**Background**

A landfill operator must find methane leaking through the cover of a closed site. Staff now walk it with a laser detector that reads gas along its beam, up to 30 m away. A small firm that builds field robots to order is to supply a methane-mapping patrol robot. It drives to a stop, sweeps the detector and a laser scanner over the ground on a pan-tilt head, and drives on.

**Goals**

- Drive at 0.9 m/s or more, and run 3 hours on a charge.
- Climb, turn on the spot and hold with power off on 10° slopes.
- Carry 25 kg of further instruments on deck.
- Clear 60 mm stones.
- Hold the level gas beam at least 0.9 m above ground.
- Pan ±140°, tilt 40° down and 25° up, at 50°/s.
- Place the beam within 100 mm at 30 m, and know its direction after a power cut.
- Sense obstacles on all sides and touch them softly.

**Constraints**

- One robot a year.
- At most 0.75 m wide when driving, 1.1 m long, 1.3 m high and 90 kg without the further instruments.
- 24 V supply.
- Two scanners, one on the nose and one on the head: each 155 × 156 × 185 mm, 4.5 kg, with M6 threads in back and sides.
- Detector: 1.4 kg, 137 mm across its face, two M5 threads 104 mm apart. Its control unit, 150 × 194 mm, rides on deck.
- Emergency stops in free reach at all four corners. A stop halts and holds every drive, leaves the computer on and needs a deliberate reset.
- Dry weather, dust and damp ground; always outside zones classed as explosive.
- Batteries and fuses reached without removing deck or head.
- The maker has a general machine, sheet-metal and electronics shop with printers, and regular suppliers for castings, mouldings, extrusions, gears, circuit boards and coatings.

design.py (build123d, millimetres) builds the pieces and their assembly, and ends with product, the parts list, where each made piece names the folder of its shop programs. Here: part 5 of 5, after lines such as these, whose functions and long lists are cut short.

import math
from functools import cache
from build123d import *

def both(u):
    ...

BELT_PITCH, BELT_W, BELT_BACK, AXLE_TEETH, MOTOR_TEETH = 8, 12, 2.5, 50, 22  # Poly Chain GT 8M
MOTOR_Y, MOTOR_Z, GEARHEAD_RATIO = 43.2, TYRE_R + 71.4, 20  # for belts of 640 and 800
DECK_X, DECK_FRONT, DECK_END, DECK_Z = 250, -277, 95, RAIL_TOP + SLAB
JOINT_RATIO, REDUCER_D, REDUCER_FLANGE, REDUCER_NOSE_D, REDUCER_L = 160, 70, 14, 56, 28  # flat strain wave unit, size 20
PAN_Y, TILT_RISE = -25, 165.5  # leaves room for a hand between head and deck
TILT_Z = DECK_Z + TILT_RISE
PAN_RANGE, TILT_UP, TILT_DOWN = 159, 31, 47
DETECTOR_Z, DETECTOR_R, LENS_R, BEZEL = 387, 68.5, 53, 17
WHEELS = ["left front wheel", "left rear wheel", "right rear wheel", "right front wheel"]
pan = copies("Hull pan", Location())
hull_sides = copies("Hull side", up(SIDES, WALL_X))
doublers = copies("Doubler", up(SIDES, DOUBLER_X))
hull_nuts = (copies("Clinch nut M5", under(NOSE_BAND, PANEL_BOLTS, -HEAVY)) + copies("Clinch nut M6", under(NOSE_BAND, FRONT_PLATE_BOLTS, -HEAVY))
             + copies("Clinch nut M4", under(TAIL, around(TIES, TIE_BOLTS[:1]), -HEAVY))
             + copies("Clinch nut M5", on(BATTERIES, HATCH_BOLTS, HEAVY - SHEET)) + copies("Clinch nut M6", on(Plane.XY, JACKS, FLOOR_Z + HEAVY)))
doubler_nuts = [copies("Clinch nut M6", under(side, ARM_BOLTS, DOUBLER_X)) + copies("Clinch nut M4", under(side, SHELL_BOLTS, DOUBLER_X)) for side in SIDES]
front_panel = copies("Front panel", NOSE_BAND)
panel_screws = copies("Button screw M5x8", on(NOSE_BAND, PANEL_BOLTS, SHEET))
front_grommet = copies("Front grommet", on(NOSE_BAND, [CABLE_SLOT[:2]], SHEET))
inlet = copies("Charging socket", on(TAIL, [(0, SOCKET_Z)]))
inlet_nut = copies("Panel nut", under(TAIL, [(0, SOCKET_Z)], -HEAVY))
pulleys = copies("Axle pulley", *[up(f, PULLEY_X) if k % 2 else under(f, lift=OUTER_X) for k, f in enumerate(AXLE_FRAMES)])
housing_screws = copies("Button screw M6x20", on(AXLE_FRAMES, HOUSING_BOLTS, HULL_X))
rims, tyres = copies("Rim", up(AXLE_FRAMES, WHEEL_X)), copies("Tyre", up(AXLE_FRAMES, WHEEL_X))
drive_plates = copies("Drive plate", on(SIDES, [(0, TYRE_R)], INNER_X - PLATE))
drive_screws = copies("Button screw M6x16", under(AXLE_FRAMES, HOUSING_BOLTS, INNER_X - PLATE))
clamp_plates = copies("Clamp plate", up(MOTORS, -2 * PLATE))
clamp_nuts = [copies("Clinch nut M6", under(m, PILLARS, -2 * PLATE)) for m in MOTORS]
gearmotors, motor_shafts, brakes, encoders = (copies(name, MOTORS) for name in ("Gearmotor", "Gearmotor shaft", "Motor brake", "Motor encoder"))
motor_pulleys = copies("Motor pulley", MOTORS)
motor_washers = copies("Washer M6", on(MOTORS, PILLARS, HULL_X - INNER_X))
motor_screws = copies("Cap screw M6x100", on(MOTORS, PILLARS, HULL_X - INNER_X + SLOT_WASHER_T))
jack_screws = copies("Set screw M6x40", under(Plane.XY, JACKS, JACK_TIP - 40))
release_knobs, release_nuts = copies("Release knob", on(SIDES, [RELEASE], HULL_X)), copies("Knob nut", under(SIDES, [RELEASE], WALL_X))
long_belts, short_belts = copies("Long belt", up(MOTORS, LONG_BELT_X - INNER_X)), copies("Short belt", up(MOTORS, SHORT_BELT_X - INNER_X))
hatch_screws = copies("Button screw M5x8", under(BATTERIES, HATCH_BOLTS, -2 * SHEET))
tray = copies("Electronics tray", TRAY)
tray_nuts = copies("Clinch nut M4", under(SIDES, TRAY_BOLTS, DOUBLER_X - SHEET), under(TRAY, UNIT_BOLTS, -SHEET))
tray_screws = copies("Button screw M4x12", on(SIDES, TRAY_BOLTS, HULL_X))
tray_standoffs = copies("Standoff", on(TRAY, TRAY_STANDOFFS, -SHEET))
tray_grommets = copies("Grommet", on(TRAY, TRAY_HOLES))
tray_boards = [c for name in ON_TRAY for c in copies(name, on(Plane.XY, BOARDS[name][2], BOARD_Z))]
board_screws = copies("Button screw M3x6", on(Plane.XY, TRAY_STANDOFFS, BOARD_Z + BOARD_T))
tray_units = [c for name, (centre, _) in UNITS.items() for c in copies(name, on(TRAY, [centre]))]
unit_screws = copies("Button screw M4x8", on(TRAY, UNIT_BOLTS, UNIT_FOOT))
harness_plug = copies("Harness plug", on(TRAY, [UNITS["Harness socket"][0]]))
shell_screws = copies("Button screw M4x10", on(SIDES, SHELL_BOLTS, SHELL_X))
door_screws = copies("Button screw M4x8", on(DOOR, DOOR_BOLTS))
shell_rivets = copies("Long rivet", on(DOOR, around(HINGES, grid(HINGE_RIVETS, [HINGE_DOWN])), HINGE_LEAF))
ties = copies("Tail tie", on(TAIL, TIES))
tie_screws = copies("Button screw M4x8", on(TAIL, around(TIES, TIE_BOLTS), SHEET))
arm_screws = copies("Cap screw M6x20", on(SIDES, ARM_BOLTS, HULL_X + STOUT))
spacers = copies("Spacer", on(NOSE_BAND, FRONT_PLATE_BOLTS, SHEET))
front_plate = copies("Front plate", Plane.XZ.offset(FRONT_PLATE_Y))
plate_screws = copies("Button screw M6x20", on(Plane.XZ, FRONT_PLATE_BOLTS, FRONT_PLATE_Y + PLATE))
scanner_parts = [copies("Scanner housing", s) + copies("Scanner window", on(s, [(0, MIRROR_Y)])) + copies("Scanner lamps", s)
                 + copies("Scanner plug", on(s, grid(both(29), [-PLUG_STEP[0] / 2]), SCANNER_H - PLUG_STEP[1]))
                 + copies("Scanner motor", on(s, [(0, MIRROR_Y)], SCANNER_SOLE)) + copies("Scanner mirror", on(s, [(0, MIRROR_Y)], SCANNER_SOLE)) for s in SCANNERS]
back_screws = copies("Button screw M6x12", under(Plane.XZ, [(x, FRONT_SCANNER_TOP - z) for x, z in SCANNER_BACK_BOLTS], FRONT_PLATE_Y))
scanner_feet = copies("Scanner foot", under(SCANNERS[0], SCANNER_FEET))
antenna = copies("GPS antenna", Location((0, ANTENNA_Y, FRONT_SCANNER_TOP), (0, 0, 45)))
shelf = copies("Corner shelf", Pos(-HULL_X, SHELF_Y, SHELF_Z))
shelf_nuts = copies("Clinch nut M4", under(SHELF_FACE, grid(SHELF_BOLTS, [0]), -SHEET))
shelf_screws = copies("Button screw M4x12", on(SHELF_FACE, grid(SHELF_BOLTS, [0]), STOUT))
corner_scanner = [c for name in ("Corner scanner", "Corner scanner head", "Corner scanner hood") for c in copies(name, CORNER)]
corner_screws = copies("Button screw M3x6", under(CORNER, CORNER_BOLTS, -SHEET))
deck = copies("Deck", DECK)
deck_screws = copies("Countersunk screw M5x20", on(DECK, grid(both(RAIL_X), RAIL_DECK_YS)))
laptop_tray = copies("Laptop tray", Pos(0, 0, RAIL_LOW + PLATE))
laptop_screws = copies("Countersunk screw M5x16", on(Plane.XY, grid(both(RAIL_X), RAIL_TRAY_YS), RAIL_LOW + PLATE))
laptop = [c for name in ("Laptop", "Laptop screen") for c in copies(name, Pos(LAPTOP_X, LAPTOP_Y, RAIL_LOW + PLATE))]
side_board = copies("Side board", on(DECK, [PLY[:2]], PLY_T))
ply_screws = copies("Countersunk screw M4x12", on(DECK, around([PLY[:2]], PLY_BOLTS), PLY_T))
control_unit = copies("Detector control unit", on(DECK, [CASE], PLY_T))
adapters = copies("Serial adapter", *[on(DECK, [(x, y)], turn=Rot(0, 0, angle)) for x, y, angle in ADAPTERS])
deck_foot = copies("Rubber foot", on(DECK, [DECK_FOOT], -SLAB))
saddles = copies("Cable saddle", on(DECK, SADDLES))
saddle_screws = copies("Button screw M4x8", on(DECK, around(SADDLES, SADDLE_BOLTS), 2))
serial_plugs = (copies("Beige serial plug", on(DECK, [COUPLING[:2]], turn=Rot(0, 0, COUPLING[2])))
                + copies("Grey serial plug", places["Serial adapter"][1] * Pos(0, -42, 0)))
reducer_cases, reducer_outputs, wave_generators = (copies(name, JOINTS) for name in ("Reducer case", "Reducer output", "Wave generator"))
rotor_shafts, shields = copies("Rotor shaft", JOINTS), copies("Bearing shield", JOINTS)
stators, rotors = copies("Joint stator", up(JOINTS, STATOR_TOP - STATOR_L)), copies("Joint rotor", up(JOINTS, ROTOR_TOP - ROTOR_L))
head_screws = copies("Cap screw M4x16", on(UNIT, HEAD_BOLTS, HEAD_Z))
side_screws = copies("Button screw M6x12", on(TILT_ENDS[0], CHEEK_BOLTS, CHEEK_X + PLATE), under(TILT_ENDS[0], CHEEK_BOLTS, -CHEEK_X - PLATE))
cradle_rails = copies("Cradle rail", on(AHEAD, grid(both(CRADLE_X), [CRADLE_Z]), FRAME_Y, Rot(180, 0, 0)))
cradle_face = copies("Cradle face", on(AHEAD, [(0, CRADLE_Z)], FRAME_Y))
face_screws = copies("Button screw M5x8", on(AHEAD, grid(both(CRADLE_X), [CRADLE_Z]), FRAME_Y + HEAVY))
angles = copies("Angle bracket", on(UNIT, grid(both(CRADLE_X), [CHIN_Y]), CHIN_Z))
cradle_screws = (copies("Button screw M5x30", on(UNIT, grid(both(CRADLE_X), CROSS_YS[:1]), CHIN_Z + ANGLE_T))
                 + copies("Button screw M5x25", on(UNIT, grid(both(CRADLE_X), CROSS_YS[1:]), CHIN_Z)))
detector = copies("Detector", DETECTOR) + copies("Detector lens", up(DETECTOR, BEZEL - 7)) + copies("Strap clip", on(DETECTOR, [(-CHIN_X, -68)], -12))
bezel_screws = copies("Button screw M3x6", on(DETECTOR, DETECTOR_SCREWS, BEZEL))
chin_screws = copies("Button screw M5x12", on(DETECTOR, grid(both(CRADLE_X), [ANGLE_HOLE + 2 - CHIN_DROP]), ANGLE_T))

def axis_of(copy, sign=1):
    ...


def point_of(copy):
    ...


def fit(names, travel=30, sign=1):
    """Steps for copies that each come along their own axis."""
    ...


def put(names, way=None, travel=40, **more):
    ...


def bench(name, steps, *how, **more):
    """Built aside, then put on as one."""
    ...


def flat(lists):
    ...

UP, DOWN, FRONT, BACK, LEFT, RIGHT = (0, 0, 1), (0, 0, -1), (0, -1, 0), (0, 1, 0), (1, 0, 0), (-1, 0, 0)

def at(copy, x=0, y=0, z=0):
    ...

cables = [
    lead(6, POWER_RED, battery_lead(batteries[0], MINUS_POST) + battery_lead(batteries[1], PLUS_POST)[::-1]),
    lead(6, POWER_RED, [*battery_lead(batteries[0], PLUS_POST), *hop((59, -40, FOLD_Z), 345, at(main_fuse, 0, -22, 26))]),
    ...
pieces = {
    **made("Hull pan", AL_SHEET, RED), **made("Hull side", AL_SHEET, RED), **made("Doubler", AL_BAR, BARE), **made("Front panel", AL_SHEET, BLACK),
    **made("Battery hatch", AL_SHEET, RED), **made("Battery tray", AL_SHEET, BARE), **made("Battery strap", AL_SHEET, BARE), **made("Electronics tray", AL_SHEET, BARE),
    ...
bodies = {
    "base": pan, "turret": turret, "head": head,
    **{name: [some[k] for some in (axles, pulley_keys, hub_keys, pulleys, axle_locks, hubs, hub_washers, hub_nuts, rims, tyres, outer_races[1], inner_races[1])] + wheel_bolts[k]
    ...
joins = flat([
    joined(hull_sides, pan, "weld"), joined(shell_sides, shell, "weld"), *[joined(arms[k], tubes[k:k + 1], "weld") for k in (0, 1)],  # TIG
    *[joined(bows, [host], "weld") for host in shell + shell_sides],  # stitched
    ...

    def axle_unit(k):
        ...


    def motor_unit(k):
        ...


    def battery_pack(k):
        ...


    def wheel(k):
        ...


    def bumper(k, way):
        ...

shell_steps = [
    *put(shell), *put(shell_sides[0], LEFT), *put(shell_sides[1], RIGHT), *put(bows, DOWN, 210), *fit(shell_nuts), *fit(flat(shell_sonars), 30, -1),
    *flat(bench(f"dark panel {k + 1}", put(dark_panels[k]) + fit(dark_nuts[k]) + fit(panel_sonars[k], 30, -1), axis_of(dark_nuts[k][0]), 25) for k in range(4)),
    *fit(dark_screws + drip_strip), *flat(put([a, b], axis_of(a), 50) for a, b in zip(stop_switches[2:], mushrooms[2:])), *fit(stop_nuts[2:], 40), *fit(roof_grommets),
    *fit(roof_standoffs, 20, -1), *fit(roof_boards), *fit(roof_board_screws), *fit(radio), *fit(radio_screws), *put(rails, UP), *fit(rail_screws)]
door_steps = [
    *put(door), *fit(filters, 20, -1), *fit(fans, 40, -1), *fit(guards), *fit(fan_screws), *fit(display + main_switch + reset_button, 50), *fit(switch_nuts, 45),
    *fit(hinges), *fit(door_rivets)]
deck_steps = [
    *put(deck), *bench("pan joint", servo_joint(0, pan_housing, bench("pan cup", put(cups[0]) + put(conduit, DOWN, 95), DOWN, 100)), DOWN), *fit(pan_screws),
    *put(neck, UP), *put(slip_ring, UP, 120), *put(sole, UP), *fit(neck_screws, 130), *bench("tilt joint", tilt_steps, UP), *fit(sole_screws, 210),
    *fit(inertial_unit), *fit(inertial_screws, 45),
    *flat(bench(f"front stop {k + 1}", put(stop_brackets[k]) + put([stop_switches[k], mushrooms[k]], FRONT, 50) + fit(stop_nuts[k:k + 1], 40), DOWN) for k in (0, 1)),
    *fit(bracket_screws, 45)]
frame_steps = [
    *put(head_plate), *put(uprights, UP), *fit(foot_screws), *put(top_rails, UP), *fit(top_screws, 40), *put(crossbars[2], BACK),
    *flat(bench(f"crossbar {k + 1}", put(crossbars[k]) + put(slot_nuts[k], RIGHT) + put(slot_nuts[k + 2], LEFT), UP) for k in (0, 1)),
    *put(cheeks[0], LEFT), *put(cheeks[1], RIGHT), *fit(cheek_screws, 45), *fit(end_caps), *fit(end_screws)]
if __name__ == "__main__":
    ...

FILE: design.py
    # Fuses, boards and the harness plug are reached through the tail door, the batteries through the belly; the belts are tightened from outside.
    # A belt is changed with its axle unit out, once the harness plug is pulled and shell and tray are off.
    order = [
        *put(pan), *fit(hull_sides), *fit(hull_nuts), *fit(inlet + release_knobs, 50), *fit(inlet_nut + release_nuts, 45),
        *flat(bench(f"doubler {k + 1}", put(doublers[k]) + fit(doubler_nuts[k]), UP, 220) for k in (0, 1)),
        *flat(axle_unit(k) for k in range(4)), *fit(housing_screws), *fit(drive_plates, 30, -1), *fit(drive_screws),
        *flat(bench(f"clamp {k + 1}", put(clamp_plates[k]) + fit(clamp_nuts[k]), UP, 200) + motor_unit(k) for k in (0, 1)),
        *fit(motor_washers, 20), *fit(motor_screws, 110), *fit(jack_screws, 45),
        *bench("tray", [*put(tray), *fit(tray_nuts), *fit(tray_standoffs, 20, -1), *fit(tray_grommets), *fit(tray_boards + tray_units), *fit(board_screws + unit_screws, 60)], UP, 60),
        *fit(tray_screws), *bench("shell", shell_steps, UP, 120), *fit(shell_screws + ties + front_panel), *fit(tie_screws + panel_screws + spacers + front_grommet),
        *bench("front scanner", [*put(front_plate), *put(scanner_parts[0], FRONT), *fit(back_screws), *fit(scanner_feet + antenna)], FRONT), *fit(plate_screws),
        *bumper(0, FRONT), *bumper(1, BACK), *fit(arm_screws),
        *bench("corner scanner", [*put(shelf), *fit(shelf_nuts), *put(corner_scanner, UP), *fit(corner_screws)], UP), *fit(shelf_screws),
        *flat(wheel(k) for k in range(4)),
        *bench("deck", deck_steps, UP, 90), *put(harness_plug, BACK, 150), *bench("door", door_steps, BACK, 60), *fit(shell_rivets + door_screws),
        *fit(deck_screws + laptop_tray + side_board + saddles), *fit(laptop_screws + ply_screws + saddle_screws), *put(deck_foot, DOWN),
        *bench("head frame", frame_steps, UP), *fit(head_screws), *put(scanner_parts[1], FRONT, 170), *fit(side_screws),
        *put(cradle_rails, UP), *fit(angles + cradle_face), *fit(cradle_screws + face_screws, 40),
        *bench("detector", put(detector) + fit(bezel_screws), UP, 60), *fit(chin_screws), *fit(control_unit + adapters), *fit(serial_plugs), *put(laptop, UP),
        *battery_pack(0), *battery_pack(1), *fit(hatch_screws)]

    # With 25 kg on deck each wheel carries 250 N; a turn on the spot then stresses the doublers to 100 MPa, the hull sides to about 75.
    # Pan and tilt: 0.3 N m x 160 x 0.6 is 29 N m, and 48 at 8 A, up to full speed (1600 rpm). Fully down the head asks 11.6, on a slope of 10 degrees 13.3.
    # Their brakes hold 64 N m, four times the head's weight on its whole arm. Screws without a locking nut go in with medium thread locker.
    wheel_speed = round(3000 * 6 / GEARHEAD_RATIO * MOTOR_TEETH / AXLE_TEETH)
    product = {
        "name": "Gasbot methane-mapping landfill robot",
        "yearly": 1,
        "pieces": pieces,
        "bodies": bodies,
        "joins": joins,
        "joints": [
            *[{"name": name, "type": "hinge", "on": "base", "moves": name, "at": point_of(tyre), "axis": LEFT} for name, tyre in zip(WHEELS, tyres)],
            *[{"name": f"{side} motor", "type": "hinge", "on": "base", "moves": f"{side} motor", "at": point_of(copy), "axis": LEFT} for side, copy in zip(("left", "right"), gearmotors)],
            # Fully down, the head passes the open laptop with about 25 to spare
            {"name": "pan", "type": "hinge", "on": "base", "moves": "turret", "at": [0, PAN_Y, DECK_Z], "axis": UP, "range": both(PAN_RANGE)},
            {"name": "tilt", "type": "hinge", "on": "turret", "moves": "head", "at": [0, PAN_Y, TILT_Z], "axis": LEFT, "range": [-TILT_UP, TILT_DOWN]},
            *[{"name": f"{axis} rotor", "type": "hinge", "on": body, "moves": f"{axis} rotor", "at": point_of(copy), "axis": axis_of(copy)}
              for axis, body, copy in zip(("pan", "tilt"), ("base", "turret"), rotor_shafts)],
            *[{"name": name, "type": "hinge", "on": body, "moves": name, "at": point_of(parts[-1]), "axis": UP}
              for name, body, parts in zip(("front mirror", "top mirror"), ("base", "head"), scanner_parts)]],
        "couples": [
            *flat([{"follows": f"{side} motor", "drive": WHEELS[2 * k + 1], "between": [motor_pulleys[k], pulleys[2 * k + 1]], "belt": short_belts[k]},
                   {"follows": WHEELS[2 * k], "drive": f"{side} motor", "between": [pulleys[2 * k], motor_pulleys[k]], "belt": long_belts[k]}] for k, side in enumerate(("left", "right"))),
            *[{"follows": f"{axis} rotor", "drive": axis, "ratio": -JOINT_RATIO, "between": [wave_generators[k], reducer_outputs[k]], "unit": True} for k, axis in enumerate(("pan", "tilt"))]],
        "drives": [
            *[{"joint": WHEELS[2 * k + 1], "by": [gearmotors[k], motor_shafts[k]], "rated": 30, "peak": 60, "speed": wheel_speed, "brake": True} for k in (0, 1)],
            *[{"joint": axis, "by": [stators[k], rotors[k]], "rated": 24, "peak": 45, "speed": 60, "brake": True} for k, axis in enumerate(("pan", "tilt"))],
            *[{"joint": name, "by": parts[-2:], "rated": 0.02, "peak": 0.04, "speed": 75 * 360} for name, parts in zip(("front mirror", "top mirror"), scanner_parts)]],
        "tools": [{"on": detector[0], "at": at(detector[0], z=BEZEL), "payload_kg": 0}],
        "carries": [{"on": deck, "newtons": 250}],
        "rolls": {"along": FRONT, "wheels": [list(pair) for pair in zip(WHEELS, tyres)]},
        "cables": cables,
        "order": order,
        "show": [{"move": {"roll": 500}, "seconds": 1.2}, {"move": {"pan": -45, "tilt": 14, "front mirror": 720, "top mirror": 720}, "seconds": 1},
                 {"move": {"pan": 60, "front mirror": 2160, "top mirror": 2160}, "seconds": 2}, {"move": {"pan": 0, "tilt": 40}, "seconds": 1.2}, {"move": {"tilt": 0}, "seconds": 0.9}],
        "spec": {"grams": 76500, "volts": 24, "run_hours": 3}}
